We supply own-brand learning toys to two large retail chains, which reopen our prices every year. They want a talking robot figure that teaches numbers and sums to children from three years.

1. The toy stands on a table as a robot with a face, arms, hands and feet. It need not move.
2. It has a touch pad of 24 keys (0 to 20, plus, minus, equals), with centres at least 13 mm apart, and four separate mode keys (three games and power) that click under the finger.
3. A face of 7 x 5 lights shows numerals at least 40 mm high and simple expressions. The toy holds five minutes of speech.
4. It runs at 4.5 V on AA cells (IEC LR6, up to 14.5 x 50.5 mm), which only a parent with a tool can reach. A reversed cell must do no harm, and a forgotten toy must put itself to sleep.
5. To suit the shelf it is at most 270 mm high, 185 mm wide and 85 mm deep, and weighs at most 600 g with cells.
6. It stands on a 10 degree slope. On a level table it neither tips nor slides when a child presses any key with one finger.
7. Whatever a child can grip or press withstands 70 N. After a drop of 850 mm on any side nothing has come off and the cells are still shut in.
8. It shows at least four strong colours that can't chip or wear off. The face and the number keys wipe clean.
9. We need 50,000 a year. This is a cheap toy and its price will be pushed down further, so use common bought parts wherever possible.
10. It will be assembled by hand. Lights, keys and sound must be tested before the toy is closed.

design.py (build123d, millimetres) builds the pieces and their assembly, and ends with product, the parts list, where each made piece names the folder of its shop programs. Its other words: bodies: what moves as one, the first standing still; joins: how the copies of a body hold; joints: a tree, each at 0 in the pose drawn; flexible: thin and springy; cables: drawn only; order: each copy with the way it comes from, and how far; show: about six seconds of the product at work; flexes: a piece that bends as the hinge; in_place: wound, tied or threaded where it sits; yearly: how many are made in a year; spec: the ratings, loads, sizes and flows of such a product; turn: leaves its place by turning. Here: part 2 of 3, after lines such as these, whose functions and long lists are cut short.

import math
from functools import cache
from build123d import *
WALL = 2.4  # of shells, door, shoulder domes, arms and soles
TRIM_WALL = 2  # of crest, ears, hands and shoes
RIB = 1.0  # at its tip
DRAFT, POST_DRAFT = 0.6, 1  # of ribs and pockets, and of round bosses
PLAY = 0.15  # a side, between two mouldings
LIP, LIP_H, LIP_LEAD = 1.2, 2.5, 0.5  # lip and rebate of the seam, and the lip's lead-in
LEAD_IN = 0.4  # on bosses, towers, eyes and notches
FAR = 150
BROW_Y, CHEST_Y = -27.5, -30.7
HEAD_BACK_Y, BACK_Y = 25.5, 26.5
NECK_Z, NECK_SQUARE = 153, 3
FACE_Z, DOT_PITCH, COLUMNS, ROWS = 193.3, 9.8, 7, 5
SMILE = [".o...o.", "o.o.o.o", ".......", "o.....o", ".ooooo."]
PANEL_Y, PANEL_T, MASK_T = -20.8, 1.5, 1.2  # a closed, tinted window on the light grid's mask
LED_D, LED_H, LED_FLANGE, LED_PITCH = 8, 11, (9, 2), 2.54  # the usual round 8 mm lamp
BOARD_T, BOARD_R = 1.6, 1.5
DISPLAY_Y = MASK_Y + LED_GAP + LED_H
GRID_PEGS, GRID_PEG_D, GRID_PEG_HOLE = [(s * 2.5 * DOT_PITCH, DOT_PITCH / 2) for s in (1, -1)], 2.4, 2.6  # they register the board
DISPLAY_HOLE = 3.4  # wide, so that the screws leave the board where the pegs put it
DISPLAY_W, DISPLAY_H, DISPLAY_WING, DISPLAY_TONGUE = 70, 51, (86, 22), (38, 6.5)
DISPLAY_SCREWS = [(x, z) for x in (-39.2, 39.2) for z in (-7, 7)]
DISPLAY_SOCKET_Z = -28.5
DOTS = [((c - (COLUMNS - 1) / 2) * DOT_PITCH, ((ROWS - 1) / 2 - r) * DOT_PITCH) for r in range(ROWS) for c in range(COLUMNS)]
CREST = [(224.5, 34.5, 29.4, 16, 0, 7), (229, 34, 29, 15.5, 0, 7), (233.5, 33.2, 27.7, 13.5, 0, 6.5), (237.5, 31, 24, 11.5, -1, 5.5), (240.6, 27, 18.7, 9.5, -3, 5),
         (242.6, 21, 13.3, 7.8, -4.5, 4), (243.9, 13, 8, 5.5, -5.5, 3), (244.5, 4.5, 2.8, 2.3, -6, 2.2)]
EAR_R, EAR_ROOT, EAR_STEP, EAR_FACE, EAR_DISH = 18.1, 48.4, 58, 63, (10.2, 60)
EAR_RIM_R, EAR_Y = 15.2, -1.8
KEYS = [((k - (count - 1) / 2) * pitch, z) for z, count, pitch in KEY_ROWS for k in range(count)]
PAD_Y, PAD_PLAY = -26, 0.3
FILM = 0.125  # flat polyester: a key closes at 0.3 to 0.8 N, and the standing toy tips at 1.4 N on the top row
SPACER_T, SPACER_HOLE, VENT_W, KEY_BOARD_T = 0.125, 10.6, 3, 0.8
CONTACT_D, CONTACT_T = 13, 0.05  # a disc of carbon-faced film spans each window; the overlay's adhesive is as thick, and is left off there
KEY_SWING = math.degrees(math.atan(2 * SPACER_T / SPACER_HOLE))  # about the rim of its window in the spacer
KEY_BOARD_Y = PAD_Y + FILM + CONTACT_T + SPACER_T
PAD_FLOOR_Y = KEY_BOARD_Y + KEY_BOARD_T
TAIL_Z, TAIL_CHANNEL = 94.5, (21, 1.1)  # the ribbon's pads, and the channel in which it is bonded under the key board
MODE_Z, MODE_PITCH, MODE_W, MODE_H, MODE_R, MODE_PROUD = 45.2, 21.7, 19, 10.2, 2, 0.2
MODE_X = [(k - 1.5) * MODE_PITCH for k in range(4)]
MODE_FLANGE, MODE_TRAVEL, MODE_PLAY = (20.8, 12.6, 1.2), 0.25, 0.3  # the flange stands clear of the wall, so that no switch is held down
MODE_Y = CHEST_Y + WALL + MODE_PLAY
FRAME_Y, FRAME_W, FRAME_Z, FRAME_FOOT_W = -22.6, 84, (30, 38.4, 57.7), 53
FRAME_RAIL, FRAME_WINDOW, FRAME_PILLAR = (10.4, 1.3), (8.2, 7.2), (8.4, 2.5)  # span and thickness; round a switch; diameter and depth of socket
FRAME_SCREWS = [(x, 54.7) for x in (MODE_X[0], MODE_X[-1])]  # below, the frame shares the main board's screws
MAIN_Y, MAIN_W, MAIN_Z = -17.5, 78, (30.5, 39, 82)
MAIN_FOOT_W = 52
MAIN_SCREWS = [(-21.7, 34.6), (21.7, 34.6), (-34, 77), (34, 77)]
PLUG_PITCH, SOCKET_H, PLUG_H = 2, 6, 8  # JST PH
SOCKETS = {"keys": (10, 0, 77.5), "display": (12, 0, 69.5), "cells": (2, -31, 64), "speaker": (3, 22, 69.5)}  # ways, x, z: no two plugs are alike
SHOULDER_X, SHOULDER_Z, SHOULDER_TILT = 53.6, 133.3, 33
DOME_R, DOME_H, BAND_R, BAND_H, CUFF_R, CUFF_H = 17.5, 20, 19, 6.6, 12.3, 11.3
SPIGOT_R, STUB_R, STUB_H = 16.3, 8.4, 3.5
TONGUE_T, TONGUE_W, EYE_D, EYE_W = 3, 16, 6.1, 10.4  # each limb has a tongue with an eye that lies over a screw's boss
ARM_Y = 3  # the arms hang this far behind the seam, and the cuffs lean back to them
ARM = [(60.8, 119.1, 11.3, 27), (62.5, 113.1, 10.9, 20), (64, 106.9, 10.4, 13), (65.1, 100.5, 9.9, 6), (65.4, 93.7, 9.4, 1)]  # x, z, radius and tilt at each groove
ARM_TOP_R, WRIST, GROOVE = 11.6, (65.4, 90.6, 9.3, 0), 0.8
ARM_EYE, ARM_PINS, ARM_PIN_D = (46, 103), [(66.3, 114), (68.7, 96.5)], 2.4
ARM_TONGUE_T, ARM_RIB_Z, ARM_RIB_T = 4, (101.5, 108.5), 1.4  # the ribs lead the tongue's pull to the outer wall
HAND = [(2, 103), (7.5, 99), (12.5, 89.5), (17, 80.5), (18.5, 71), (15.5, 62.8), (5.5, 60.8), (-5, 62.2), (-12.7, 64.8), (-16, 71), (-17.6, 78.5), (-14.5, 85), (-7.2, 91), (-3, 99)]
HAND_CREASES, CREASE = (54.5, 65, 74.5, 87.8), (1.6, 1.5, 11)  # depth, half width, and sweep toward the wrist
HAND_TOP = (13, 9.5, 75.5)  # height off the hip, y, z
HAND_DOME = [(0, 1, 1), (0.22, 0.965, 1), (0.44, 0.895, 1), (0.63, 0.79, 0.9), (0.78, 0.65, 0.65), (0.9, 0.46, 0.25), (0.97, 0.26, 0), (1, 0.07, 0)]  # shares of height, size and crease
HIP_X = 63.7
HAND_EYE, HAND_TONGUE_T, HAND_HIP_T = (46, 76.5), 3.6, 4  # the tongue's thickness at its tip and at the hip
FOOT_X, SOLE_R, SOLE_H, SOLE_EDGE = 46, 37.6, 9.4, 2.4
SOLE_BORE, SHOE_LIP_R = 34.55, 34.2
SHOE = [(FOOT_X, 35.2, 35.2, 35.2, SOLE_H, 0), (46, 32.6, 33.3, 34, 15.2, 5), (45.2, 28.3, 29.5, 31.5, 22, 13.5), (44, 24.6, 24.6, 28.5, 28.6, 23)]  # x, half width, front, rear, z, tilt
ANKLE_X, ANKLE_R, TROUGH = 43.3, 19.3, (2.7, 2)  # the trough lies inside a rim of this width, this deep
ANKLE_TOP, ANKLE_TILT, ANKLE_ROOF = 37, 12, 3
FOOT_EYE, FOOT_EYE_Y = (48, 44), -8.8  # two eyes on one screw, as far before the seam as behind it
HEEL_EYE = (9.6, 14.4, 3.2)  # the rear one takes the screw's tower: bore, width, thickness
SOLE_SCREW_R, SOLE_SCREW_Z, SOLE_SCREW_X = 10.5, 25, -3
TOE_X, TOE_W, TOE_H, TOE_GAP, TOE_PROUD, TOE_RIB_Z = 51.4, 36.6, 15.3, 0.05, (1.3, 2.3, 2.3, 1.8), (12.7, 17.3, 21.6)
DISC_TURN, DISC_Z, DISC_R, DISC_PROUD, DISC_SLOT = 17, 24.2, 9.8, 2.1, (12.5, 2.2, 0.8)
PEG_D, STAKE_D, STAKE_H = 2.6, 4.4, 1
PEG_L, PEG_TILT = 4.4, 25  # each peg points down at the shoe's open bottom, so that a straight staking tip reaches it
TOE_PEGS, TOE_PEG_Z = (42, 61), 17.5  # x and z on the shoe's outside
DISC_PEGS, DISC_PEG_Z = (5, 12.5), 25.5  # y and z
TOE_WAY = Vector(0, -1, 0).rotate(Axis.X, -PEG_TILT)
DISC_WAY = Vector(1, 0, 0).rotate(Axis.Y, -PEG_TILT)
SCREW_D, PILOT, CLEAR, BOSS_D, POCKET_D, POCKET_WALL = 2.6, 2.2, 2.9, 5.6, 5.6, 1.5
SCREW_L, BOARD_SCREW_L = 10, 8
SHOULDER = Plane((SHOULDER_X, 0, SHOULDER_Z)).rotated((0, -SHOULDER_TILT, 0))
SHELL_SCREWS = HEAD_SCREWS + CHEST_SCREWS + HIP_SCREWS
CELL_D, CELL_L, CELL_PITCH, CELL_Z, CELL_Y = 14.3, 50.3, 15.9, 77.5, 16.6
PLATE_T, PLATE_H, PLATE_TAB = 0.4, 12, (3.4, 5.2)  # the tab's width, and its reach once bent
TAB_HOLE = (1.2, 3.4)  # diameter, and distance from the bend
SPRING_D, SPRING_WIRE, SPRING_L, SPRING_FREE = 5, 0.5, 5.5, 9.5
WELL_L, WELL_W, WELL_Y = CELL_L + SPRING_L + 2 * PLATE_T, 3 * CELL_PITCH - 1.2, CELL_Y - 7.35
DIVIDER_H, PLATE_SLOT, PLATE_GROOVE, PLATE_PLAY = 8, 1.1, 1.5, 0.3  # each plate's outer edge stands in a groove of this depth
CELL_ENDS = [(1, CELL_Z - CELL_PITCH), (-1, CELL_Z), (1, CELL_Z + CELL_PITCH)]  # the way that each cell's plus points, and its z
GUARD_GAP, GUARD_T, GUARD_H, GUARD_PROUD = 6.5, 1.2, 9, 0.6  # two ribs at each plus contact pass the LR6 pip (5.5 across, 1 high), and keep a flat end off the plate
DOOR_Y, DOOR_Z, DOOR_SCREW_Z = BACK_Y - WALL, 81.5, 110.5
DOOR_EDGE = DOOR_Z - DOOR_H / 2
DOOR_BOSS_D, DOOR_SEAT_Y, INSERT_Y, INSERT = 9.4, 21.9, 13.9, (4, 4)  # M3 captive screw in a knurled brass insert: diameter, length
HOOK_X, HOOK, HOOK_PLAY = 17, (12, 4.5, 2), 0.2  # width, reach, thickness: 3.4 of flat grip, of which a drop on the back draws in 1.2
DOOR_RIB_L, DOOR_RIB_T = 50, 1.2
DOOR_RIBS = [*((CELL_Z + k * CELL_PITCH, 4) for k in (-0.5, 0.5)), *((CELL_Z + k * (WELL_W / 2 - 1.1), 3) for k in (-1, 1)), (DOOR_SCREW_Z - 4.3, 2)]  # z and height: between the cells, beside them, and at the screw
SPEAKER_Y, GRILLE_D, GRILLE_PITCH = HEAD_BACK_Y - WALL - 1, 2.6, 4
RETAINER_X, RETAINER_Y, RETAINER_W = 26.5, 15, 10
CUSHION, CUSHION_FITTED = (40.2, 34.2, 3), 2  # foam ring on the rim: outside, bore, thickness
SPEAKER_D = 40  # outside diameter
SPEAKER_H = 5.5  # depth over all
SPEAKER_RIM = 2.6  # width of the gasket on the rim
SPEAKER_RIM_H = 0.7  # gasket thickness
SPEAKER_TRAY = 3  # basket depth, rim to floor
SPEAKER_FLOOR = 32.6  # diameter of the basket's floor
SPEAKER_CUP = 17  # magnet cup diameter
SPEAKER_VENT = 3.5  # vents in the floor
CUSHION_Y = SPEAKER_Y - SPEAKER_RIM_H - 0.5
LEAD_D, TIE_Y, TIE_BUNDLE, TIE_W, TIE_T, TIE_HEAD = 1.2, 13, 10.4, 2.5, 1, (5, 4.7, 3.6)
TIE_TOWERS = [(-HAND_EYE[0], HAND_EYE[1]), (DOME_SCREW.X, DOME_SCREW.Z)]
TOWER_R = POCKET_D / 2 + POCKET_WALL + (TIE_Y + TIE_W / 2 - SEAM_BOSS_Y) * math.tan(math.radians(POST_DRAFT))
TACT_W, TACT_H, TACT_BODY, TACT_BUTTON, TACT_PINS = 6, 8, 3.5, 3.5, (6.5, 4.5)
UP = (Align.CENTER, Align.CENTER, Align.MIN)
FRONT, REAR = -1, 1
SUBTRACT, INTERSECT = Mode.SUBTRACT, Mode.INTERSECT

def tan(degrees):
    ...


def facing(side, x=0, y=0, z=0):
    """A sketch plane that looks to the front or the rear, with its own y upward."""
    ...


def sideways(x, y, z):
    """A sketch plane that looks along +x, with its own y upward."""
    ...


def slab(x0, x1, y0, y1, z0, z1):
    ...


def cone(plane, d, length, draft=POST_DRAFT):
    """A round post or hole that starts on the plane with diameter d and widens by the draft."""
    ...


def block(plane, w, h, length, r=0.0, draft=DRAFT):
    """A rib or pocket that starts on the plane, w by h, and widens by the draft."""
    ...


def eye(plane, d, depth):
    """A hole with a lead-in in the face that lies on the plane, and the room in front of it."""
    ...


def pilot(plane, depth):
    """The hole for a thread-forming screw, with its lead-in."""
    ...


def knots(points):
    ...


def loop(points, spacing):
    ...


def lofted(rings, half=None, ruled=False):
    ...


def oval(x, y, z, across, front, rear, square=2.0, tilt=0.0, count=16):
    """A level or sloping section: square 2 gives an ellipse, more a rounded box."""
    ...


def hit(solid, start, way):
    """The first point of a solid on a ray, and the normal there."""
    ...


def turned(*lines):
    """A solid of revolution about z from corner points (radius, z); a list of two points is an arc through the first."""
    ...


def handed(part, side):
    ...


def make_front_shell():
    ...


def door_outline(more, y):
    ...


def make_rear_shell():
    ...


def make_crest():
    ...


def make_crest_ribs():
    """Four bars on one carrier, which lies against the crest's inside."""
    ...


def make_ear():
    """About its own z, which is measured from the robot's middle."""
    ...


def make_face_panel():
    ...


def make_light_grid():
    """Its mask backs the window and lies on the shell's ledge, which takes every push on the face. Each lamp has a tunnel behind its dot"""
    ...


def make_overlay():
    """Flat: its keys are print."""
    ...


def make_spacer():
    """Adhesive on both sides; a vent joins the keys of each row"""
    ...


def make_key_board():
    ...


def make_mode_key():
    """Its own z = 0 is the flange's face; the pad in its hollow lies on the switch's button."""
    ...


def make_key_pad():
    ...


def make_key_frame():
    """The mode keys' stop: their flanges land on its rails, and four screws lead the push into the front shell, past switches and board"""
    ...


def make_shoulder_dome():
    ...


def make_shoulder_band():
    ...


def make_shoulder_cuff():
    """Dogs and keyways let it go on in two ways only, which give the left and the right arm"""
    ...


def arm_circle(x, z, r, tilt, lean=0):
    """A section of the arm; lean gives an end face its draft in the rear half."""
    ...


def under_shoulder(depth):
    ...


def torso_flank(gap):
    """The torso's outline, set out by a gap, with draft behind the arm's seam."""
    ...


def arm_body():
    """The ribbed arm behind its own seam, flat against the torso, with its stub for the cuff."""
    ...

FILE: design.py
def arm_room(post):
    x, z, r, tilt = WRIST
    rows = [(*under_shoulder(CUFF_H - STUB_H + 1.6), STUB_R - 1.6, SHOULDER_TILT, 1), (*under_shoulder(CUFF_H + 1.6), STUB_R - 1.6, SHOULDER_TILT), (*under_shoulder(CUFF_H + 2.6), ARM_TOP_R - WALL, SHOULDER_TILT)]
    rows += [(a, b, c - WALL, d) for a, b, c, d in ARM] + [(x, z + TRIM_WALL, r - WALL, tilt, -1)]
    with BuildPart() as room:
        add(Solid.make_loft([arm_circle(*row) for row in rows], ruled=True))
        add(slab(0, FAR, -FAR, -0.5, 0, FAR), mode=SUBTRACT)
        add(torso_flank(PLAY + 1.8), mode=SUBTRACT)
        add([cone(facing(REAR, px, -1, pz), post, ARM_TOP_R, 1.5) for px, pz in ARM_PINS], mode=SUBTRACT)  # posts
        add([block(facing(REAR, HIP_X, -1, rib), 3 * ARM_TOP_R, ARM_RIB_T, ARM_TOP_R + 1) for rib in ARM_RIB_Z], mode=SUBTRACT)
    return room.part


def make_arm_half(side):
    """The half with the pins lies in front on the robot's left, and behind on its right. The pins locate; cement holds."""
    x, z = ARM_EYE
    with BuildPart() as half:
        add(arm_body())
        with BuildSketch(facing(FRONT, 0, ARM_TONGUE_T / 2)):  # tongue
            with Locations((x - EYE_W / 2, z)):
                RectangleRounded(HIP_X + 1 - x + EYE_W / 2, TONGUE_W, 1, align=(Align.MIN, Align.CENTER))
        extrude(amount=ARM_TONGUE_T / 2)
        add(eye(facing(REAR, x, ARM_TONGUE_T / 2, z), EYE_D, ARM_TONGUE_T), mode=SUBTRACT)
        add(arm_room(ARM_PIN_D + (0.6 if side == FRONT else 2.2)), mode=SUBTRACT)
        for px, pz in ARM_PINS:
            if side == FRONT:
                add(turned((0, 0), (ARM_PIN_D / 2, 0), (ARM_PIN_D / 2, 2.4), (ARM_PIN_D / 2 - 0.3, 2.8), (0, 2.8)).moved(facing(FRONT, px, 0, pz).location))
            else:
                add(cone(facing(REAR, px, 0, pz), ARM_PIN_D + 0.2, 5, 0), mode=SUBTRACT)
    return half.part if side == REAR else half.part.mirror(Plane.XZ)


@cache
def hand_body(less=0.0):
    """The closed fist, standing on the hip; less gives the room inside it."""
    (high, *top), (deep, wide, sweep), count = HAND_TOP, CREASE, 30 if less else 100
    rim, rings = loop(HAND, knots(HAND)), []
    for share, size, crease in HAND_DOME:
        ring = []
        for k in range(count):
            spoke, along = rim.position_at((k / count + sweep * share**2 / rim.length) % 1) - Vector(*top), rim.length * k / count
            dent = less + deep * crease * (0.4 if less else sum(math.exp(-((along - at) / wide) ** 2) for at in HAND_CREASES))
            y, z, _ = Vector(*top) + spoke * size * (1 - dent / spoke.length)
            ring.append((HIP_X + share * (high - less) - less / 4 * (1 - share), y, z))
        rings.append(ring)
    with BuildPart() as hand:
        add(Solid.make_loft([loop(ring, list(range(count + 1))) for ring in rings]))
        add(Solid.make_box(FAR, FAR, FAR).moved(Pos(HIP_X - 2, -FAR / 2, WRIST[1] - 0.1 - less) * Rot(0, POST_DRAFT, 0)), mode=SUBTRACT)
    return hand.part


def hand_pin():
    return eye(facing(FRONT, HAND_EYE[0], -HAND_TONGUE_T / 2, HAND_EYE[1]), EYE_D, 1.5 * TONGUE_T)


@cache
def hand_blank():
    x, z = HAND_EYE
    tongue = block(sideways(x - EYE_W / 2, 0, z), HAND_TONGUE_T, TONGUE_W, HIP_X - x + EYE_W / 2 + HAND_TOP[0], 0.6, 0.5)  # runs on inside the fist as a web
    with BuildPart() as room:
        add(hand_body(TRIM_WALL))
        add(tongue, mode=SUBTRACT)
    with BuildPart() as hand:
        add(tongue)
        add(slab(HIP_X, FAR, -FAR, FAR, 0, FAR), mode=SUBTRACT)
        add(hand_body())
        add(room.part, mode=SUBTRACT)
    return hand.part


def make_hand(side=1):
    with BuildPart() as hand:
        add(hand_blank())
        add(hand_pin(), mode=SUBTRACT)
    return handed(hand.part, side)


# ---------------------------------------------------------------- feet


def shoe_section(x, across, front, rear, z, tilt, more=0.0):
    return oval(x, 0, z, across + more, front + more, rear + more, tilt=tilt)


@cache
def shoe_body():
    return lofted([shoe_section(*row) for row in SHOE])


@cache
def shoe_room(less=TRIM_WALL):
    bottom, low, high, top = SHOE
    drop = TROUGH[1] + less * 1.1
    share = drop / (top[4] - high[4])
    roof = [a + (b - a) * share for a, b in zip(top[:4], high)]
    rings = [shoe_section(*bottom[:4], SOLE_H - LIP_H - 2, 0, -less), shoe_section(*low[:4], low[4] - less / 2, low[5], -less), shoe_section(*roof, top[4] - drop, top[5] - 4, -less * 1.25)]
    rings.insert(1, shoe_section(*bottom, -less - 0.15))
    with BuildPart() as room:
        add(lofted(rings, ruled=True))
        add(ankle_body(-less, TRIM_WALL - ANKLE_ROOF))
    return room.part


def ankle_body(more=0.0, higher=0.0):
    """The stub that stands in the torso's floor."""
    with BuildPart() as ankle:
        add(Solid.make_cone(ANKLE_R + more + 0.4, ANKLE_R + more - 0.3, 36, Plane((ANKLE_X, 0, SOLE_H + 2), x_dir=(0, 1, 0), z_dir=(0, 0, 1))))
        split(bisect_by=Plane((ANKLE_X, 0, ANKLE_TOP + more + higher)).rotated((0, -ANKLE_TILT, 0)), keep=Keep.BOTTOM)
    return ankle.part


def sole_screws():
    return [(SOLE_SCREW_X + SOLE_SCREW_R * math.cos(math.radians(a)), SOLE_SCREW_R * math.sin(math.radians(a))) for a in (0, 120, 240)]


@cache
def peg_seats():
    """Where the pegs of toe cap and ankle disc end inside the shoe: planes that look outward along them."""
    toe = [hit(shoe_body(), (x, -FAR, TOE_PEG_Z), (0, 1, 0))[0] for x in TOE_PEGS]
    disc = [hit(shoe_body(), (FAR, y, DISC_PEG_Z), (-1, 0, 0))[0] for y in DISC_PEGS]
    return [[Plane(root - way * PEG_L, x_dir=Vector(0, 0, 1).cross(way), z_dir=way) for root in roots] for roots, way in ((toe, TOE_WAY), (disc, DISC_WAY))]


def peg_boss(seat):
    """A flat seat for a staked head, on a rib that rises into the shoe's wall."""
    top, out = seat.from_local_coords((0, 2.8, 0)), Vector(seat.z_dir.X, seat.z_dir.Y, 0).normalized()
    rib = block(Plane(top + out * 5 - Vector(0, 0, 5.6), x_dir=seat.x_dir, z_dir=(0, 0, 1)), 5.2, 9.9, TOE_H)
    return rib.split(seat, Keep.TOP)


def peg_hole(seat):
    """Round at the seat, and opening outward to a slot: its roof follows the peg, and its floor is level for a side core."""
    with BuildPart() as hole:
        for at in (0, FAR / 2):
            more = 0.02 + at * tan(PEG_TILT + DRAFT)
            with BuildSketch(seat.offset(at - 0.1)):
                with Locations((0, -more / 2)):
                    SlotCenterToCenter(more, PEG_D + 0.2 + 2 * at * tan(DRAFT), 90)
        loft(ruled=True)
    return hole.part


def shoe_pins():
    """The holes across the draw: the two eyes, and those for the pegs of toe cap and ankle disc."""
    x, z = FOOT_EYE
    eyes = [eye(facing(side, x, side * (t / 2 - FOOT_EYE_Y), z), d, 1.5 * TONGUE_T) for side, d, t in ((FRONT, EYE_D, TONGUE_T - 0.1), (REAR, HEEL_EYE[0], HEEL_EYE[2] + 0.1))]
    return eyes + [peg_hole(seat) for seats in peg_seats() for seat in seats]


@cache
def shoe_blank():
    *rim, z, tilt = SHOE[-1]
    wide, deep = TROUGH
    with BuildPart() as inside:  # screw bosses and flat seats for the staked pegs
        add([cone(Plane((FOOT_X + sx, sy, SOLE_SCREW_Z)), BOSS_D, ANKLE_TOP) for sx, sy in sole_screws()])
        add([peg_boss(seat) for seats in peg_seats() for seat in seats])
    with BuildPart() as room:
        add(shoe_room())
        add(inside.part, mode=SUBTRACT)
    with BuildPart() as shoe:
        add(shoe_body())
        add(lofted([shoe_section(*rim, z - deep, tilt, -wide - 1.2), shoe_section(*rim, z + deep / 2, tilt, 0.6 - wide)]), mode=SUBTRACT)
        fillet(shoe.faces().filter_by(GeomType.PLANE).sort_by(Axis.Z)[-1].edges(), 1)
        add(ankle_body())
        add(turned((0, -LIP_H), (SHOE_LIP_R - 0.3, -LIP_H), (SHOE_LIP_R, 0.5 - LIP_H), (SHOE_LIP_R, 0), (0, 0)).moved(Pos(FOOT_X, 0, SOLE_H)))  # lip
        for y, width, t in ((FOOT_EYE_Y, EYE_W + 1, TONGUE_T - 0.2), (-FOOT_EYE_Y, *HEEL_EYE[1:])):  # eyes
            top = FOOT_EYE[1] + width / 2
            add(block(Plane((FOOT_EYE[0], y, top), z_dir=(0, 0, -1)), width, t, top - ANKLE_TOP + 1, 0.6))
        add(room.part, mode=SUBTRACT)
        add([hole for sx, sy in sole_screws() for hole in pilot(Plane((FOOT_X + sx, sy, SOLE_SCREW_Z)), ANKLE_TOP - TRIM_WALL - SOLE_SCREW_Z + (FOOT_X + sx - ANKLE_X) * tan(ANKLE_TILT))], mode=SUBTRACT)
    return shoe.part


def make_shoe(side=1):
    with BuildPart() as shoe:
        add(shoe_blank())
        add(shoe_pins(), mode=SUBTRACT)
    return handed(shoe.part, side)


def sole_pockets(more=0.0):
    """The screws' pockets; more gives the towers round them, which rise from within the floor."""
    seat = SOLE_SCREW_Z - TRIM_WALL + more
    return [cone(Plane((x, y, seat), z_dir=(0, 0, -1)), POCKET_D + 2 * more * POCKET_WALL / TRIM_WALL, seat - max(0, more - 1)) for x, y in sole_screws()]


def make_sole():
    top = SOLE_R - SOLE_EDGE
    with BuildPart() as sole:
        add(turned((0, 0), (SOLE_R - 1, 0), [(SOLE_R - 0.45, 0.25), (SOLE_R - 0.2, 0.8)], (SOLE_R, SOLE_H - SOLE_EDGE), [(top + SOLE_EDGE * 0.7, SOLE_H - SOLE_EDGE * 0.3), (top, SOLE_H)],
                   (SOLE_BORE + 0.05, SOLE_H), (SOLE_BORE - 0.05, WALL + 1), [(SOLE_BORE - 0.35, WALL + 0.3), (SOLE_BORE - 1.05, WALL)], (0, WALL)))
        add(sole_pockets(TRIM_WALL))
        add(sole_pockets(), mode=SUBTRACT)
        with Locations(*sole_screws()):
            Cylinder(CLEAR / 2, FAR, mode=SUBTRACT)
    return sole.part


def staked_peg(plane, length, staked):
    """A peg that ends on the plane's far side: with its head as staked, or as moulded."""
    r, head = PEG_D / 2, STAKE_D / 2
    tip = [(0, -STAKE_H), (head - 0.6, -STAKE_H), (head, 0), (r, 0)] if staked else [(0, -STAKE_H * ((head - 0.3) / r) ** 2), (r, -STAKE_H * ((head - 0.3) / r) ** 2)]
    return turned(*tip, (r, length), (0, length)).moved(plane.location)


@cache
def toe_body():
    """The toe cap's outside, solid back to 12 before the shoe's middle."""
    toward = facing(FRONT, TOE_X, 0, SOLE_H)
    skin = lofted([shoe_section(*SHOE[0][:4], SOLE_H - 5, -3, TOE_PROUD[0]), *(shoe_section(*row, more) for row, more in zip(SHOE, TOE_PROUD))])
    with BuildPart() as toe:
        for y, more in ((12, 1), (SOLE_R + 2, -0.3)):
            with BuildSketch(toward.offset(y)):
                with Locations((0, -2)):
                    Ellipse(TOE_W / 2 + more, TOE_H + 1.8 + more)
        loft(ruled=True)
        add(skin, mode=INTERSECT)
        arch = [e for e in toe.edges() if toward.to_local_coords(e.center()).Z > 13 and e.length > TOE_H and e.center().Z > SOLE_H]
        fillet(arch, 1.1)
        add(slab(0, FAR, -FAR, FAR, 0, SOLE_H + TOE_GAP), mode=SUBTRACT)
        for z in TOE_RIB_Z:
            half = TOE_W / 2 * math.sqrt(1 - ((z + 1 - SOLE_H) / TOE_H) ** 2) - 2.4
            circles = []
            for share, depth in ((-1, 2.5), (-0.93, 2), (-0.8, 1.75), (-0.55, 1.7), (-0.28, 1.7), (0, 1.7), (0.28, 1.7), (0.55, 1.7), (0.8, 1.75), (0.93, 2), (1, 2.5)):
                spot, normal = hit(skin, toward.from_local_coords((share * half, z - SOLE_H, FAR)), -toward.z_dir)
                circles.append(Wire.make_circle(2.3, Plane(spot - normal * depth, x_dir=-normal, z_dir=Vector(0, 0, 1).cross(normal))))
            add(Solid.make_loft(circles))
    return toe.part


def toe_pegs(staked):
    return [staked_peg(seat, PEG_L + 1.2, staked) for seat in peg_seats()[0]]


def make_toe_cap(side=1, staked=True):
    with BuildPart() as cap:
        add(toe_body())
        add(shoe_body(), mode=SUBTRACT)
        add(toe_pegs(staked))
    return handed(cap.part, side)


@cache
def disc_body():
    """A dummy screw head on the shoe's outer side."""
    way = Vector(math.cos(math.radians(DISC_TURN)), math.sin(math.radians(DISC_TURN)), 0)
    spot, normal = hit(shoe_body(), Vector(FOOT_X, 0, DISC_Z) + way * FAR, -way)
    face = Plane(spot + normal * DISC_PROUD, x_dir=Vector(0, 0, 1).cross(normal), z_dir=normal)
    long, wide, deep = DISC_SLOT
    with BuildPart() as disc:
        add(cone(face.reverse(), 2 * DISC_R, 6, 28))
        fillet(disc.edges().filter_by(GeomType.CIRCLE).sort_by(SortBy.RADIUS)[0], 1.6)
        add(block(face.offset(-deep), long - 1, wide - 0.8, 1.5, 0.3, 28), mode=SUBTRACT)
    return disc.part


def disc_pegs(staked):
    return [staked_peg(seat, PEG_L + 1, staked) for seat in peg_seats()[1]]


def make_ankle_disc(side=1, staked=True):
    with BuildPart() as disc:
        add(disc_body())
        add(shoe_body(), mode=SUBTRACT)
        add(disc_pegs(staked))
    return handed(disc.part, side)


# ---------------------------------------------------------------- door, contacts, retainer and boards


def make_battery_door():
    """Ribs spread the cells' blow over its width: a drop of 850 on the back bows it 5.7, at 40 MPa."""
    w, reach, t = HOOK
    edge, under = DOOR_EDGE, BACK_Y - WALL - HOOK_PLAY
    with BuildPart() as door:
        extrude(door_outline(0, DOOR_Y), WALL)
        chamfer(door.faces().sort_by(Axis.Y)[-1].edges(), 0.3)
        add(cone(facing(REAR, 0, DOOR_SEAT_Y, DOOR_SCREW_Z), DOOR_BOSS_D, DOOR_Y - DOOR_SEAT_Y))
        add([block(facing(REAR, 0, DOOR_Y - high, z), DOOR_RIB_L, DOOR_RIB_T, high) for z, high in DOOR_RIBS])
        add(cone(facing(REAR, 0, DOOR_SEAT_Y + TRIM_WALL, DOOR_SCREW_Z), 6.2, 3), mode=SUBTRACT)
        add(cone(facing(REAR, 0, DOOR_SEAT_Y, DOOR_SCREW_Z), 3.3, 3, 0), mode=SUBTRACT)
        for x in (HOOK_X, -HOOK_X):
            with BuildSketch(sideways(x - w / 2, 0, 0)):
                Polygon((DOOR_Y, edge), (under, edge), (under, edge - reach + 0.8), (under - 0.5, edge - reach), (under - t, edge - reach), (under - t, edge + 1.8), (DOOR_Y, edge + 3), align=None)
            extrude(amount=w)
    return door.part


def plate_outline(bays, tab):
    """Corners of a contact plate for one bay or two, from the divider to the groove in the well's wall. Its notches straddle the guard ribs."""
    inner = (bays - 0.5) * CELL_PITCH - RIB / 2 - DIVIDER_H * tan(DRAFT) - PLATE_PLAY
    outer = CELL_PITCH - WELL_W / 2 - PLATE_GROOVE + PLATE_PLAY
    w, half, high = PLATE_TAB[0] / 2, GUARD_T / 2 + PLATE_PLAY, GUARD_H + PLATE_PLAY
    ribs = [k * CELL_PITCH + s * (GUARD_GAP + GUARD_T) / 2 for k in range(bays) for s in (-1, 1)]
    notches = [corner for x in ribs for corner in ((x - half - LEAD_IN, 0), (x - half, 1), (x - half, high), (x + half, high), (x + half, 1), (x + half + LEAD_IN, 0))]
    rim = [(inner - 0.6, 0), (inner, 1), (inner, PLATE_H - 1), (inner - 1, PLATE_H), (outer + 1, PLATE_H), (outer, PLATE_H - 1), (outer, 1), (outer + 0.6, 0)]
    return [*rim, *notches[:6], (-w, 0), (-w, -tab), (w, -tab), (w, 0), *notches[6:]]


def make_contact_plate(bays):
    """Its origin is under the middle of the outer cell. The tab is bent over behind the well; that of a plate for one bay takes a lead."""
    (w, reach), way = PLATE_TAB, 1 if bays == 1 else -1
    with BuildPart() as plate:
        with BuildSketch():
            Polygon(*plate_outline(bays, TRIM_WALL + PLATE_T), align=None)
        extrude(amount=PLATE_T / 2, both=True)
        add(slab(-w / 2, w / 2, -TRIM_WALL - PLATE_T, -TRIM_WALL, 0, way * (PLATE_T / 2 + reach)))
        fillet(plate.edges().filter_by(Axis.X).group_by(Axis.Y)[0].sort_by(Axis.Z)[0 if way > 0 else -1], PLATE_T * 0.95)
        if bays == 1:
            add(cone(facing(FRONT, 0, -TRIM_WALL, PLATE_T / 2 + TAB_HOLE[1]), TAB_HOLE[0], PLATE_T, 0), mode=SUBTRACT)
    return plate.part


def make_contact_spring():
    with BuildPart() as spring:
        Cylinder(SPRING_D / 2, SPRING_L, align=UP)
        Cylinder(SPRING_D / 2 - SPRING_WIRE, SPRING_L, align=UP, mode=SUBTRACT)
    return spring.part


def make_speaker_retainer():
    """Its own z = 0 lies on the two bosses; the ring squeezes the cushion on the speaker's rim by a third."""
    r, reach = SPEAKER_D / 2, CUSHION_Y - CUSHION_FITTED - RETAINER_Y
    with BuildPart() as retainer:
        with BuildSketch():
            SlotCenterToCenter(2 * RETAINER_X, RETAINER_W)
            Circle(r - 0.2)
        extrude(amount=-TRIM_WALL, taper=-2)
        add(cone(Plane.XY.offset(reach).reverse(), 2 * r - 0.8, reach, 2))
        add(cone(Plane.XY.offset(-TRIM_WALL), 2 * r - 4.6, reach + TRIM_WALL), mode=SUBTRACT)
        with Locations((RETAINER_X, 0), (-RETAINER_X, 0)):
            Cylinder(CLEAR / 2, 3 * TRIM_WALL, mode=SUBTRACT)
    return retainer.part


def make_speaker_cushion():
    outside, bore, t = CUSHION
    with BuildPart() as cushion:
        with BuildSketch():
            Circle(outside / 2)
            Circle(bore / 2, mode=SUBTRACT)
        extrude(amount=t)
    return cushion.part


def row(ways, x=0.0, y=0.0):
    return [(x + (k - (ways - 1) / 2) * PLUG_PITCH, y) for k in range(ways)]


def display_outline():
    x, y, (wing_x, wing_y), (tongue_x, tongue) = DISPLAY_W / 2, DISPLAY_H / 2, (v / 2 for v in DISPLAY_WING), DISPLAY_TONGUE
    right = [(tongue_x / 2, -y - tongue), (tongue_x / 2, -y), (x, -y), (x, -wing_y), (wing_x, -wing_y), (wing_x, wing_y), (x, wing_y), (x, y)]
    return right + [(-a, b) for a, b in right[::-1]]


def main_outline():
    low, step, top = MAIN_Z
    right = [(MAIN_FOOT_W / 2, low), (MAIN_FOOT_W / 2, step), (MAIN_W / 2, step), (MAIN_W / 2, top)]
    return right + [(-a, b) for a, b in right[::-1]]


def bare_board(corners, holes):
    with BuildPart() as board:
        with BuildSketch() as blank:
            Polygon(*corners, align=None)
            fillet(blank.vertices(), BOARD_R)
            for d, places in holes.items():
                with Locations(*places):
                    Circle(d / 2, mode=SUBTRACT)
        extrude(amount=BOARD_T)
    return board.part


def make_display_board():
    """The lamps stand on its top, which looks to the front."""
    leads = [(x + s * LED_PITCH / 2, y) for x, y in DOTS for s in (-1, 1)]
    return bare_board(display_outline(), {DISPLAY_HOLE: DISPLAY_SCREWS, GRID_PEG_HOLE: GRID_PEGS, 0.9: leads, 0.75: row(COLUMNS + ROWS, 0, DISPLAY_SOCKET_Z)})


def make_main_board():
    """Its top looks to the rear, so its own x is the product's -x; the switches hang under it."""
    legs = [(x + s * TACT_PINS[0] / 2, MODE_Z + t * TACT_PINS[1] / 2) for x in MODE_X for s in (-1, 1) for t in (-1, 1)]
    pins = [pin for ways, x, z in SOCKETS.values() for pin in row(ways, -x, z)]
    return bare_board(main_outline(), {CLEAR: MAIN_SCREWS, 1.1: legs, 0.75: pins})


# ---------------------------------------------------------------- bought parts


def make_led():
    r, (flange, t) = LED_D / 2, LED_FLANGE
    with BuildPart() as led:
        add(turned((0, 0), (flange / 2, 0), (flange / 2, t), (r, t), (r, LED_H - r), [(0.6 * r, LED_H - 0.2 * r), (0, LED_H)]))
        add([slab(x - 0.25, x + 0.25, -0.25, 0.25, -3, 0) for x in (-LED_PITCH / 2, LED_PITCH / 2)])
    return led.part


def cross_recess(top, span):
    return [block(Plane.XY.offset(top - 1.3), a, b, 1.4, draft=8) for a, b in ((span, 0.4), (0.4, span))]


def make_screw(length):
    r = SCREW_D / 2
    with BuildPart() as screw:
        add(turned((0, -length), (0.25, -length), (r, 2.08 - length), (r, 0), (2.45, 0), (2.45, 1.25), [(2.2, 1.8), (1.65, 2.16)], (0, 2.16)))
        add(cross_recess(2.16, 2.2), mode=SUBTRACT)
    return screw.part


def make_door_screw():
    """M3 x 10, with a waist that its retaining washer rides on."""
    with BuildPart() as screw:
        add(turned((0, -10), (1.2, -10), (1.5, -9.7), (1.5, -5.5), (1.1, -5.1), (1.1, 0), (2.8, 0), (2.8, 1.1), [(2.4, 1.9), (1.6, 2.4)], (0, 2.4)))
        add(cross_recess(2.4, 2.6), mode=SUBTRACT)
    return screw.part


def make_retaining_washer():
    with BuildPart() as washer:
        Cylinder(3, 0.4, align=UP)
        Cylinder(1.2, 0.4, align=UP, mode=SUBTRACT)
    return washer.part


def make_insert():
    d, length = INSERT
    return turned((1.5, -length), (d / 2, -length), (d / 2, 0), (1.5, 0))


def make_cable_tie():
    """Drawn closed about y, with its tail cut off."""
    r, (long, wide, high) = TIE_BUNDLE / 2, TIE_HEAD
    with BuildPart() as tie:
        with BuildSketch(Plane.XZ):
            Circle(r + TIE_T)
            Rectangle(r + TIE_T, r + TIE_T, align=Align.MAX)
            Circle(r, mode=SUBTRACT)
            Rectangle(r, r, align=Align.MAX, mode=SUBTRACT)
        extrude(amount=TIE_W / 2, both=True)
        with Locations((-r - TIE_T / 2, 0, -r - high / 2)):
            Box(long, wide, high)
    return tie.part


def make_cell():
    r, can = CELL_D / 2, CELL_L - 1.2
    return turned((0, 0), (r - 0.4, 0), (r, 0.5), (r, can - 0.5), (r - 0.4, can), (2.55, can), (2.55, CELL_L), (0, CELL_L))


def make_socket(ways):
    """JST PH, upright; the slot in its wall keys the plug."""
    long = (ways - 1) * PLUG_PITCH + 3.9
    with BuildPart() as socket:
        add(slab(-long / 2, long / 2, -2.8, 1.7, 0, SOCKET_H))
        add([slab(0.6 - long / 2, long / 2 - 0.6, -2.2, 1.1, 1.6, SOCKET_H), slab(-0.6, 0.6, 1, 2, 2, SOCKET_H)], mode=SUBTRACT)
        add([slab(x - 0.25, x + 0.25, -0.25, 0.25, -3.4, 5) for x, _ in row(ways)])
    return socket.part


def make_plug(ways):
    long = (ways - 1) * PLUG_PITCH + 3.9
    with BuildPart() as plug:
        add([slab(0.6 - long / 2, long / 2 - 0.6, -2.21, 1.11, 1.6, SOCKET_H), slab(-0.5, 0.5, 1, 1.7, 2.2, SOCKET_H), slab(-long / 2, long / 2, -2.8, 1.7, SOCKET_H, PLUG_H)])
        add([slab(x - 0.25, x + 0.25, -0.25, 0.25, 0, 5.5) for x, _ in row(ways)], mode=SUBTRACT)
    return plug.part


def make_switch_body():
    with BuildPart() as body:
        Box(TACT_W, TACT_W, TACT_BODY, align=UP)
        with Locations((0, 0, TACT_BODY - 1.3)):
            Cylinder(TACT_BUTTON / 2 + 0.1, 1.3, align=UP, mode=SUBTRACT)
        add([slab(s * (TACT_W / 2 - 0.1), s * (TACT_PINS[0] / 2 + 0.15), y - 0.35, y + 0.35, 1, 1.3) for s in (-1, 1) for y in (-TACT_PINS[1] / 2, TACT_PINS[1] / 2)])
        add([slab(s * (TACT_PINS[0] / 2 - 0.15), s * (TACT_PINS[0] / 2 + 0.15), y - 0.35, y + 0.35, -3.5, 1) for s in (-1, 1) for y in (-TACT_PINS[1] / 2, TACT_PINS[1] / 2)])
    return body.part


def make_switch_button():
    with BuildPart() as button:
        with Locations((0, 0, TACT_BODY - 0.8)):
            Cylinder(TACT_BUTTON / 2, TACT_H - TACT_BODY + 0.8, align=UP)
        chamfer(button.faces().sort_by(Axis.Z)[-1].edges(), 0.15)
    return button.part


def make_key_contact():
    """Its rim is caught between spacer and overlay, and its middle dishes onto the combs."""
    with BuildPart() as disc:
        Cylinder(CONTACT_D / 2, CONTACT_T, align=UP)
    return disc.part


def make_speaker_basket():
    a, b, g = SPEAKER_D / 2 - SPEAKER_RIM - 0.8, SPEAKER_FLOOR / 2, -SPEAKER_RIM_H
    with BuildPart() as basket:
        with BuildSketch(Plane.XZ):  # 0.5 mm sheet, pressed to a tray with a flat rim
            with BuildLine():
                Polyline((0, -SPEAKER_TRAY), (b, -SPEAKER_TRAY), (a, g), (SPEAKER_D / 2, g), (SPEAKER_D / 2, g - 0.5), (a + 0.5, g - 0.5), (b + 0.4, -SPEAKER_TRAY - 0.5), (0, -SPEAKER_TRAY - 0.5), close=True)
            make_face()
        revolve(axis=Axis.Z)
        with PolarLocations((SPEAKER_CUP + SPEAKER_FLOOR) / 4, 6):
            Cylinder(SPEAKER_VENT / 2, 100, mode=Mode.SUBTRACT)
        with Locations((0, 0, -SPEAKER_H)):
            Cylinder(SPEAKER_CUP / 2, SPEAKER_H - SPEAKER_TRAY, align=(Align.CENTER, Align.CENTER, Align.MIN))  # the magnet in its cup
        fillet(basket.edges().group_by(Axis.Z)[0], 0.5)
    return basket.part

def make_speaker_cone():
    a, g, c = SPEAKER_D / 2 - SPEAKER_RIM, -SPEAKER_RIM_H, SPEAKER_CUP * 0.36
    roll, low = 0.07 * SPEAKER_D, -SPEAKER_TRAY + 0.6
    with BuildPart() as cone:
        with BuildSketch(Plane.XZ):  # rim, roll, cone and dome: one curve drawn twice, 0.25 mm apart
            with BuildLine():
                for up in (0, 0.25):
                    Line((a - 0.02, g + up), (a - 0.8, g + up))
                    ThreePointArc((a - 0.8, g + up), (a - 0.8 - roll / 2, g + up + 0.1 * roll), (a - 0.8 - roll, g + up))
                    Line((a - 0.8 - roll, g + up), (c, low + up))
                    ThreePointArc((c, low + up), (c / 2, low + up + 0.19 * c), (0, low + up + 0.25 * c))
                Line((a - 0.02, g), (a - 0.02, g + 0.25))
                Line((0, low + 0.25 * c), (0, low + 0.25 * c + 0.25))
            make_face()
        revolve(axis=Axis.Z)
    return cone.part


def make_speaker_gasket():
    with BuildPart() as gasket:
        Cylinder(SPEAKER_D / 2, SPEAKER_RIM_H, align=(Align.CENTER, Align.CENTER, Align.MAX))
        Cylinder(SPEAKER_D / 2 - SPEAKER_RIM, SPEAKER_RIM_H, align=(Align.CENTER, Align.CENTER, Align.MAX), mode=Mode.SUBTRACT)
    return gasket.part


def make_speaker_terminals():
    wide = (SPEAKER_FLOOR - SPEAKER_CUP) / 2 - 0.6
    with BuildPart() as terminals:
        with Locations((0, -(SPEAKER_FLOOR + SPEAKER_CUP) / 4, -SPEAKER_TRAY - 0.5)):
            Box(SPEAKER_CUP * 0.38, wide, 0.6, align=(Align.CENTER, Align.CENTER, Align.MAX))
        with Locations((-SPEAKER_CUP * 0.1, -(SPEAKER_FLOOR + SPEAKER_CUP) / 4, -SPEAKER_TRAY - 1.1), (SPEAKER_CUP * 0.1, -(SPEAKER_FLOOR + SPEAKER_CUP) / 4, -SPEAKER_TRAY - 1.1)):
            Cylinder(min(wide, SPEAKER_CUP * 0.2) * 0.4, 0.2, align=(Align.CENTER, Align.CENTER, Align.MAX))  # solder
    return terminals.part


# ---------------------------------------------------------------- the product

MAIN_TOP = MAIN_Y + BOARD_T
LIT = [spot for spot, mark in zip(DOTS, "".join(SMILE)) if mark == "o"]
DARK = [spot for spot in DOTS if spot not in LIT]

if __name__ == "__main__":
    here, about = Location(), Rot(0, 0, 180)
    front = lambda *at: facing(FRONT, *at).location
    rear = lambda *at: facing(REAR, *at).location
    along = lambda s, x, z: Plane((x, CELL_Y, z), z_dir=(s, 0, 0)).location
    on_end = lambda s, t: Plane((s * (WELL_L - PLATE_T) / 2, WELL_Y, CELL_Z + t * CELL_PITCH), x_dir=(0, 0, -t), z_dir=(t, 0, 0)).location
    speaker = rear(0, SPEAKER_Y, FACE_Z)
    ear, dome, band, cuff, sole = make_ear(), make_shoulder_dome(), make_shoulder_band(), make_shoulder_cuff(), make_sole()
    pinned, holed, key, led = make_arm_half(FRONT), make_arm_half(REAR), make_mode_key(), make_led()
    contact, key_pad = make_key_contact(), make_key_pad()
    hand, shoe, toe_cap, disc = make_hand(), make_shoe(), make_toe_cap(), make_ankle_disc()
    terminal, bridge, spring, cell = make_contact_plate(1), make_contact_plate(2), make_contact_spring(), make_cell()
    short, long, switch, button, tie = make_screw(BOARD_SCREW_L), make_screw(SCREW_L), make_switch_body(), make_switch_button(), make_cable_tie()
    wide_socket, wide_plug = make_socket(COLUMNS + ROWS), make_plug(COLUMNS + ROWS)
    seats = {name: rear(x, MAIN_TOP, z) for name, (_, x, z) in SOCKETS.items()} | {"head": rear(0, DISPLAY_Y + BOARD_T, FACE_Z + DISPLAY_SOCKET_Z)}
    assembly = Compound(children=[
        here * make_front_shell(),  # Front shell-1
        here * make_rear_shell(),  # Rear shell-1
        here * make_crest(),  # Crest-1
        here * make_crest_ribs(),  # Crest ribs-1
        *[Pos(0, EAR_Y, 0) * turn * sideways(0, 0, FACE_Z).location * ear for turn in (here, about)],  # Ear
        here * make_face_panel(),  # Face panel-1
        here * make_light_grid(),  # Light grid-1
        front(0, DISPLAY_Y + BOARD_T, FACE_Z) * make_display_board(),  # Display board-1
        *[front(x, DISPLAY_Y, FACE_Z + z) * led for x, z in LIT],  # LED lit
        *[front(x, DISPLAY_Y, FACE_Z + z) * led for x, z in DARK],  # LED unlit
        front(0, PAD_FLOOR_Y, 0) * make_key_board(),  # Key board-1
        front(0, KEY_BOARD_Y, 0) * make_spacer(),  # Spacer-1
        front(0, PAD_Y + FILM, 0) * make_overlay(),  # Overlay-1
        *[rear(x, PAD_Y + FILM, z) * contact for x, z in KEYS],  # Key contact
        *[front(x, MODE_Y, MODE_Z) * key for x in MODE_X],  # Mode key
        *[front(x, MAIN_Y - TACT_H, MODE_Z) * key_pad for x in MODE_X],  # Mode key pad
        here * make_key_frame(),  # Key frame-1
        rear(0, MAIN_Y, 0) * make_main_board(),  # Main board-1
        *[front(x, MAIN_Y, MODE_Z) * switch for x in MODE_X],  # Tactile switch body
        *[front(x, MAIN_Y, MODE_Z) * button for x in MODE_X],  # Tactile switch button
        seats["keys"] * make_socket(10),  # Keypad socket-1
        seats["keys"] * make_plug(10),  # Keypad plug-1
        *[seats[name] * wide_socket for name in ("display", "head")],  # Display socket
        *[seats[name] * wide_plug for name in ("display", "head")],  # Display plug
        seats["cells"] * make_socket(2),  # Supply socket-1
        seats["cells"] * make_plug(2),  # Supply plug-1
        seats["speaker"] * make_socket(3),  # Speaker socket-1
        seats["speaker"] * make_plug(3),  # Speaker plug-1
        *[turn * SHOULDER.location * dome for turn in (here, about)],  # Shoulder dome
        *[turn * SHOULDER.location * band for turn in (here, about)],  # Shoulder band
        *[turn * SHOULDER.location * turn * cuff for turn in (here, about)],  # Shoulder cuff
        *[Pos(0, ARM_Y, 0) * turn * pinned for turn in (here, about)],  # Arm half with pins
        *[Pos(0, ARM_Y, 0) * turn * holed for turn in (here, about)],  # Arm half with sockets
        here * hand,  # Left hand-1
        here * handed(hand, -1),  # Right hand-1
        here * shoe,  # Left shoe-1
        here * handed(shoe, -1),  # Right shoe-1
        here * toe_cap,  # Left toe cap-1
        here * handed(toe_cap, -1),  # Right toe cap-1
        here * disc,  # Left ankle disc-1
        here * handed(disc, -1),  # Right ankle disc-1
        *[turn * Pos(FOOT_X, 0, 0) * sole for turn in (here, about)],  # Sole
        speaker * make_speaker_basket(),  # Speaker basket-1
        speaker * make_speaker_cone(),  # Speaker cone-1
        speaker * make_speaker_gasket(),  # Speaker gasket-1
        speaker * make_speaker_terminals(),  # Speaker terminals-1
        front(0, CUSHION_Y, FACE_Z) * make_speaker_cushion(),  # Speaker cushion-1
        rear(0, RETAINER_Y, FACE_Z) * make_speaker_retainer(),  # Speaker retainer-1
        *[Pos(x, TIE_Y, z + TIE_BUNDLE / 2 - TOWER_R) * tie for x, z in TIE_TOWERS],  # Cable tie
        *[on_end(s, s) * terminal for s in (-1, 1)],  # Terminal plate
        *[on_end(s, -s) * bridge for s in (1, -1)],  # Bridge plate
        *[along(s, -s * (WELL_L / 2 - PLATE_T), z) * spring for s, z in CELL_ENDS],  # Contact spring
        *[along(s, s * (WELL_L / 2 - PLATE_T - CELL_L), z) * cell for s, z in CELL_ENDS],  # Cell
        here * make_battery_door(),  # Battery door-1
        rear(0, DOOR_SEAT_Y + TRIM_WALL, DOOR_SCREW_Z) * make_door_screw(),  # Door screw-1
        front(0, DOOR_SEAT_Y, DOOR_SCREW_Z) * make_retaining_washer(),  # Retaining washer-1
        front(0, INSERT_Y, DOOR_SCREW_Z) * make_insert(),  # Door insert-1
        *[rear(x, DISPLAY_Y + BOARD_T, FACE_Z + z) * short for x, z in DISPLAY_SCREWS],  # Board screw
        *[rear(x, MAIN_TOP, z) * short for x, z in MAIN_SCREWS[2:]],  # Board screw
        *[rear(x, FRAME_Y + TRIM_WALL, z) * short for x, z in FRAME_SCREWS],  # Board screw
        *[front(s * RETAINER_X, RETAINER_Y - TRIM_WALL, FACE_Z) * long for s in (1, -1)],  # Screw
        *[turn * Pos(FOOT_X + x, y, SOLE_SCREW_Z - TRIM_WALL) * Rot(180, 0, 0) * long for turn in (here, about) for x, y in sole_screws()],  # Screw
        *[rear(x, y + TRIM_WALL, z) * long for x, y, z in SHELL_SCREWS],  # Screw
        *[rear(x, MAIN_TOP, z) * long for x, z in MAIN_SCREWS[:2]],  # Screw
    ])


def copies(name, first, last=None):
    return [f"{name}-{k}" for k in (range(first, last + 1) if last else range(1, first + 1))]


def put(names, way, travel=30):
    return {"put": [names] if isinstance(names, str) else names, "from": list(way), "travel": travel}


def made(folder, colour, material="ABS", **more):
    return {"folder": folder, "material": material, "finish": colour, **more}


def lead(colour, d, *points):
    return {"d": d, "finish": colour + " plastic", "through": [["body", list(at), list(way)] for at, way in points]}


def under_tie(k, aside, way):
    """The two points between which a tie holds a lead on top of its tower."""
    x, z = TIE_TOWERS[k]
    return [((x + aside, TIE_Y + s * way[1] * TIE_W, z + TIE_BUNDLE / 2), way) for s in (-1, 1)]


def beside(aside, *points):
    """The way of one lead of a pair."""
    return [(tuple(v + aside for v in at), way) for at, way in points]


def supply_lead(colour, s, *start):
    (_, x, z), aside = SOCKETS["cells"], s * LEAD_D / 2
    loop = beside(aside, ((-42, TIE_Y + 7, 86), (1, 0, 1)), ((-38, TIE_Y - 2, 91), AHEAD), ((-31, -3, 99), (1, -0.3, 0.5)), ((-21, -3, 92), BELOW), ((-19, -2, 58), BELOW), ((-25, -2, 52), (-1, 0, 0)), ((x, -2, z - 6), ABOVE))
    return lead(colour, LEAD_D, *start, *under_tie(0, aside, BEHIND), *loop, ((x + s * PLUG_PITCH / 2, PLUG_Y, z), AHEAD))


def speaker_lead(colour, s):
    (_, x, z), aside = SOCKETS["speaker"], s * LEAD_D / 2
    neck = beside(aside, ((2, SPEAKER_PADS[0] - 9, SPEAKER_PADS[1] - 6), BELOW), ((17, 5, NECK_Z - 4), BELOW), ((24, TIE_Y + 5, 136), (0.3, 0.3, -1)))
    loop = beside(aside, ((22, 5.5, 129), (-1, -0.3, -1)), ((17, 1, 112), BELOW), ((34, -1, 98), BELOW), ((34, -1, 58), BELOW), ((28, -1, 52), (-1, 0, 0)), ((x, -2, z - 7), ABOVE))
    return lead(colour, LEAD_D, ((s * SPEAKER_CUP / 10, *SPEAKER_PADS), AHEAD), *neck, *under_tie(1, aside, AHEAD), *loop, ((x + s * PLUG_PITCH, PLUG_Y, z), AHEAD))


def arm_steps(k, s):
    up = (s * SHOULDER.z_dir.X, 0, SHOULDER.z_dir.Z)
    return [{"put": [f"Arm half with pins-{k}"]}, put(f"Arm half with sockets-{k}", (0, s, 0), 15), *(put(f"Shoulder {name}-{k}", up, 15) for name in ("cuff", "band", "dome"))]


def foot_steps(k, s, name):
    return [{"put": [f"{name} shoe-1"]}, put(f"{name} toe cap-1", TOE_WAY, 25), put(f"{name} ankle disc-1", (s * DISC_WAY.X, 0, DISC_WAY.Z), 20), put(f"Sole-{k}", BELOW, 25), put(copies("Screw", 3 * k, 3 * k + 2), BELOW)]


GREEN, PURPLE, YELLOW, RED, WHITE = (colour + " plastic" for colour in ("#55b03c", "#86288f", "#fcae22", "#ee2e26", "#e8e6e4"))
AHEAD, BEHIND, ABOVE, BELOW = (0, -1, 0), (0, 1, 0), (0, 0, 1), (0, 0, -1)
LAMP = {"bought": "LED 8 mm round, yellow light, colourless diffused lens, 600 mcd, 2.1 V 20 mA", "material": "epoxy", "grams": 0.65}
SWITCH, SPEAKER = "tactile switch 6 x 6 x 8, through-hole, 1.0 N", "small loudspeaker 40 x 5.5, 8 ohm, 1 W"
LEDS = copies("LED lit", len(LIT)) + copies("LED unlit", len(DARK))
CONTACTS = copies("Key contact", len(KEYS))
KEY_NAMES = [f"key {name}" for name in (*range(21), "plus", "minus", "equals")]
MODE_NAMES = ["learn key", "find key", "sums key", "power key"]
SOCKET_NAMES = ["Keypad socket-1", "Display socket-1", "Supply socket-1", "Speaker socket-1", "Display socket-2"]  # the last on the display board
PLUG_NAMES = [name.replace("socket", "plug") for name in SOCKET_NAMES]
SIDES = [(1, 1, "Left"), (2, -1, "Right")]
PLUG_Y, TAB_X, TAB_Y = MAIN_TOP + PLUG_H, WELL_L / 2 + TAB_HOLE[1], WELL_Y - TRIM_WALL - PLATE_T
TAIL_Y = PAD_FLOOR_Y + TAIL_CHANNEL[1] / 2
SPEAKER_PADS = (SPEAKER_Y - SPEAKER_TRAY - 1.3, FACE_Z - (SPEAKER_FLOOR + SPEAKER_CUP) / 4)
PULL = 70  # newtons: the toy standards' tension test, and a child's full push
TRIES = [
    ("Crest-1", (0, -6, CREST[-1][0]), ABOVE),
    ("Ear-1", (EAR_FACE, EAR_Y, FACE_Z + EAR_RIM_R - 2), (1, 0, 0)),
    ("Left hand-1", (HIP_X + HAND_TOP[0] / 2, -12, HAND_EYE[1]), BEHIND),
    ("Arm half with pins-1", (WRIST[0] + 5, ARM_Y - 5, ARM[-1][1]), (1, 0, 0)),
    ("Left shoe-1", (FOOT_X, -SHOE[0][2], SOLE_H), BEHIND),
    ("Left ankle disc-1", (FOOT_X + SHOE[2][1], DISC_PEGS[0], DISC_Z), DISC_WAY),
    ("Battery door-1", (0, BACK_Y, DOOR_Z), AHEAD),
    ("Battery door-1", (0, DOOR_Y, CELL_Z), BEHIND),
    ("Face panel-1", (0, PANEL_Y, FACE_Z), BEHIND),
    ("Mode key-1", (MODE_X[0], CHEST_Y, MODE_Z), BEHIND),
    ("Key frame-1", (MODE_X[0], FRAME_Y, MODE_Z + FRAME_RAIL[0] / 2), BEHIND),
]

product = {
    "name": "Talking numbers robot",
    "yearly": 50000,
    "pieces": {
        "Front shell": made("front_shell", GREEN),
        "Rear shell": made("rear_shell", GREEN),
        "Crest": made("crest", PURPLE),
        "Crest ribs": made("crest_ribs", YELLOW),
        "Ear": made("ear", YELLOW),
        "Face panel": made("face_panel", "#08a0e0 clear", "PC"),
        "Light grid": made("light_grid", "#045c84 plastic"),
        "Display board": made("display_board", "green", "FR4"),
        "LED lit": {**LAMP, "finish": "#f8e030 plastic"},
        "LED unlit": {**LAMP, "finish": "#08a0e0 plastic"},
        "Key board": made("key_board", "green", "FR4"),
        "Spacer": made("spacer", "white plastic", "PET", flexible=True),
        "Overlay": made("overlay", "#06a5e8 plastic", "PET", flexible=True),
        "Key contact": {"bought": f"carbon-faced polyester contact disc {CONTACT_D} x {CONTACT_T}, under 100 ohm", "material": "PET", "finish": "black plastic", "grams": 0.01, "flexible": True},
        "Mode key": made("mode_key", "#015c20 plastic"),
        "Mode key pad": made("mode_key_pad", "black rubber", "rubber EPDM"),
        "Key frame": made("key_frame", GREEN),
        "Main board": made("main_board", "green", "FR4"),
        "Tactile switch body": {"bought": SWITCH, "material": "pa6", "finish": "black plastic", "grams": 0.25},
        "Tactile switch button": {"bought": SWITCH, "material": "pom", "finish": "grey plastic", "grams": 0.06},
        **{f"{name} {part}": {"bought": f"JST PH {part}, {ways} ways, 2 A", "material": "PA6", "finish": "white plastic", "grams": 0.06 * ways} for name, ways in (("Keypad", 10), ("Display", 12), ("Supply", 2), ("Speaker", 3)) for part in ("socket", "plug")},
        "Shoulder dome": made("shoulder_dome", PURPLE),
        "Shoulder band": made("shoulder_band", YELLOW),
        "Shoulder cuff": made("shoulder_cuff", PURPLE),
        "Arm half with pins": made("arm_half_pins", RED),
        "Arm half with sockets": made("arm_half_sockets", RED),
        **{f"{name} {part}": made(f"{name} {part}".lower().replace(" ", "_"), colour) for _, _, name in SIDES for part, colour in (("hand", WHITE), ("shoe", PURPLE))},
        **{f"{name} {part}": made(f"{name} {part}".lower().replace(" ", "_"), YELLOW, set=True) for _, _, name in SIDES for part in ("toe cap", "ankle disc")},
        "Sole": made("sole", RED),
        "Speaker basket": {"bought": SPEAKER, "material": "zinc steel", "finish": "zinc steel", "grams": 10.3},
        "Speaker cone": {"bought": SPEAKER, "material": "paper or polyester film", "finish": "black", "grams": 0.32, "flexible": True},
        "Speaker gasket": {"bought": SPEAKER, "material": "grey board", "finish": "grey", "grams": 0.18},
        "Speaker terminals": {"bought": SPEAKER, "material": "epoxy board with solder pads", "finish": "green", "grams": 0.07},
        "Speaker cushion": made("speaker_cushion", "black", "foam"),
        "Speaker retainer": made("speaker_retainer", GREEN),
        "Cable tie": {"bought": "cable tie 2.5 x 100, nylon, 80 N", "material": "pa66", "finish": "natural white nylon", "grams": 0.3, "flexible": True},
        "Terminal plate": made("terminal_plate", "nickel", "steel DC01", set=True),
        "Bridge plate": made("bridge_plate", "nickel", "steel DC01", set=True),
        "Contact spring": made("contact_spring", "nickel", "spring steel"),
        "Cell": {"bought": "CELL AA"},
        "Battery door": made("battery_door", GREEN, "PC"),
        "Door screw": {"bought": "captive pan head screw M3 x 10, cross recess", "material": "steel", "finish": "zinc steel", "grams": 0.7, "threads": [{"male": True, "d": 3, "pitch": 0.5, "from": [0, 0, -5.1], "to": [0, 0, -10]}]},
        "Retaining washer": {"bought": "nylon retaining washer for M3, 6 x 0.4", "material": "PA6", "finish": "white plastic", "grams": 0.01, "flexible": True},
        "Door insert": {"bought": "INSERT M3x4"},
        "Screw": {"bought": f"TAPPING {SCREW_D}x{SCREW_L}"},
        "Board screw": {"bought": f"TAPPING {SCREW_D}x{BOARD_SCREW_L}"},
    },
    "bodies": {
        "body": [],
        **{name: [contact] for name, contact in zip(KEY_NAMES, CONTACTS)},
        **{name: [f"Mode key-{k}", f"Mode key pad-{k}", f"Tactile switch button-{k}"] for k, name in enumerate(MODE_NAMES, 1)},
    },
    "joins": [
        ["Crest ribs-1", "Crest-1", "glue"],
        ["Light grid-1", "Front shell-1", "glue"],
        ["Face panel-1", "Light grid-1", "glue"],  # all round the dots, which seals the face
        ["Key board-1", "Front shell-1", "glue"],
        ["Spacer-1", "Key board-1", "glue"],
        ["Overlay-1", "Spacer-1", "glue"],
        *[[contact, "Spacer-1", "glue"] for contact in CONTACTS],
        *[[f"Mode key pad-{k}", f"Mode key-{k}", "glue"] for k in range(1, 5)],
        *[[name, "Display board-1", "solder"] for name in LEDS + SOCKET_NAMES[4:]],
        *[[name, "Main board-1", "solder"] for name in copies("Tactile switch body", 4) + SOCKET_NAMES[:4]],
        *[[plug, socket, "press"] for plug, socket in zip(PLUG_NAMES, SOCKET_NAMES)],  # held by its contacts and a friction lock, and pulled off by hand
        *[[f"Arm half with pins-{k}", f"Arm half with sockets-{k}", "glue"] for k in (1, 2)],
        *[[f"Shoulder cuff-{k}", f"Arm half with {name}-{k}", "glue"] for k in (1, 2) for name in ("pins", "sockets")],
        *[[f"Shoulder {name}-{k}", f"Shoulder band-{k}", "glue"] for k in (1, 2) for name in ("dome", "cuff")],
        *[[f"{name} {part}-1", f"{name} shoe-1", "stake"] for _, _, name in SIDES for part in ("toe cap", "ankle disc")],
        ["Door insert-1", "Rear shell-1", "press"],  # set hot, so that the plastic flows into its knurl
        *[[name, "Rear shell-1", "tie"] for name in copies("Cable tie", 2)],
        *[[name, "Rear shell-1", "stake"] for name in copies("Terminal plate", 2) + copies("Bridge plate", 2)],
        *[[f"Contact spring-{k}", plate, "solder"] for k, plate in enumerate(("Terminal plate-1", "Bridge plate-1", "Bridge plate-2"), 1)],
    ],
    "joints": [
        *[{"name": name, "type": "hinge", "on": "body", "moves": name, "at": [x - SPACER_HOLE / 2, KEY_BOARD_Y - SPACER_T, z], "axis": ABOVE, "range": [0, KEY_SWING], "flexes": contact} for name, contact, (x, z) in zip(KEY_NAMES, CONTACTS, KEYS)],
        *[{"name": name, "type": "slide", "on": "body", "moves": name, "at": [x, MAIN_Y - TACT_H, MODE_Z], "axis": BEHIND, "range": [0, MODE_TRAVEL]} for name, x in zip(MODE_NAMES, MODE_X)],
    ],
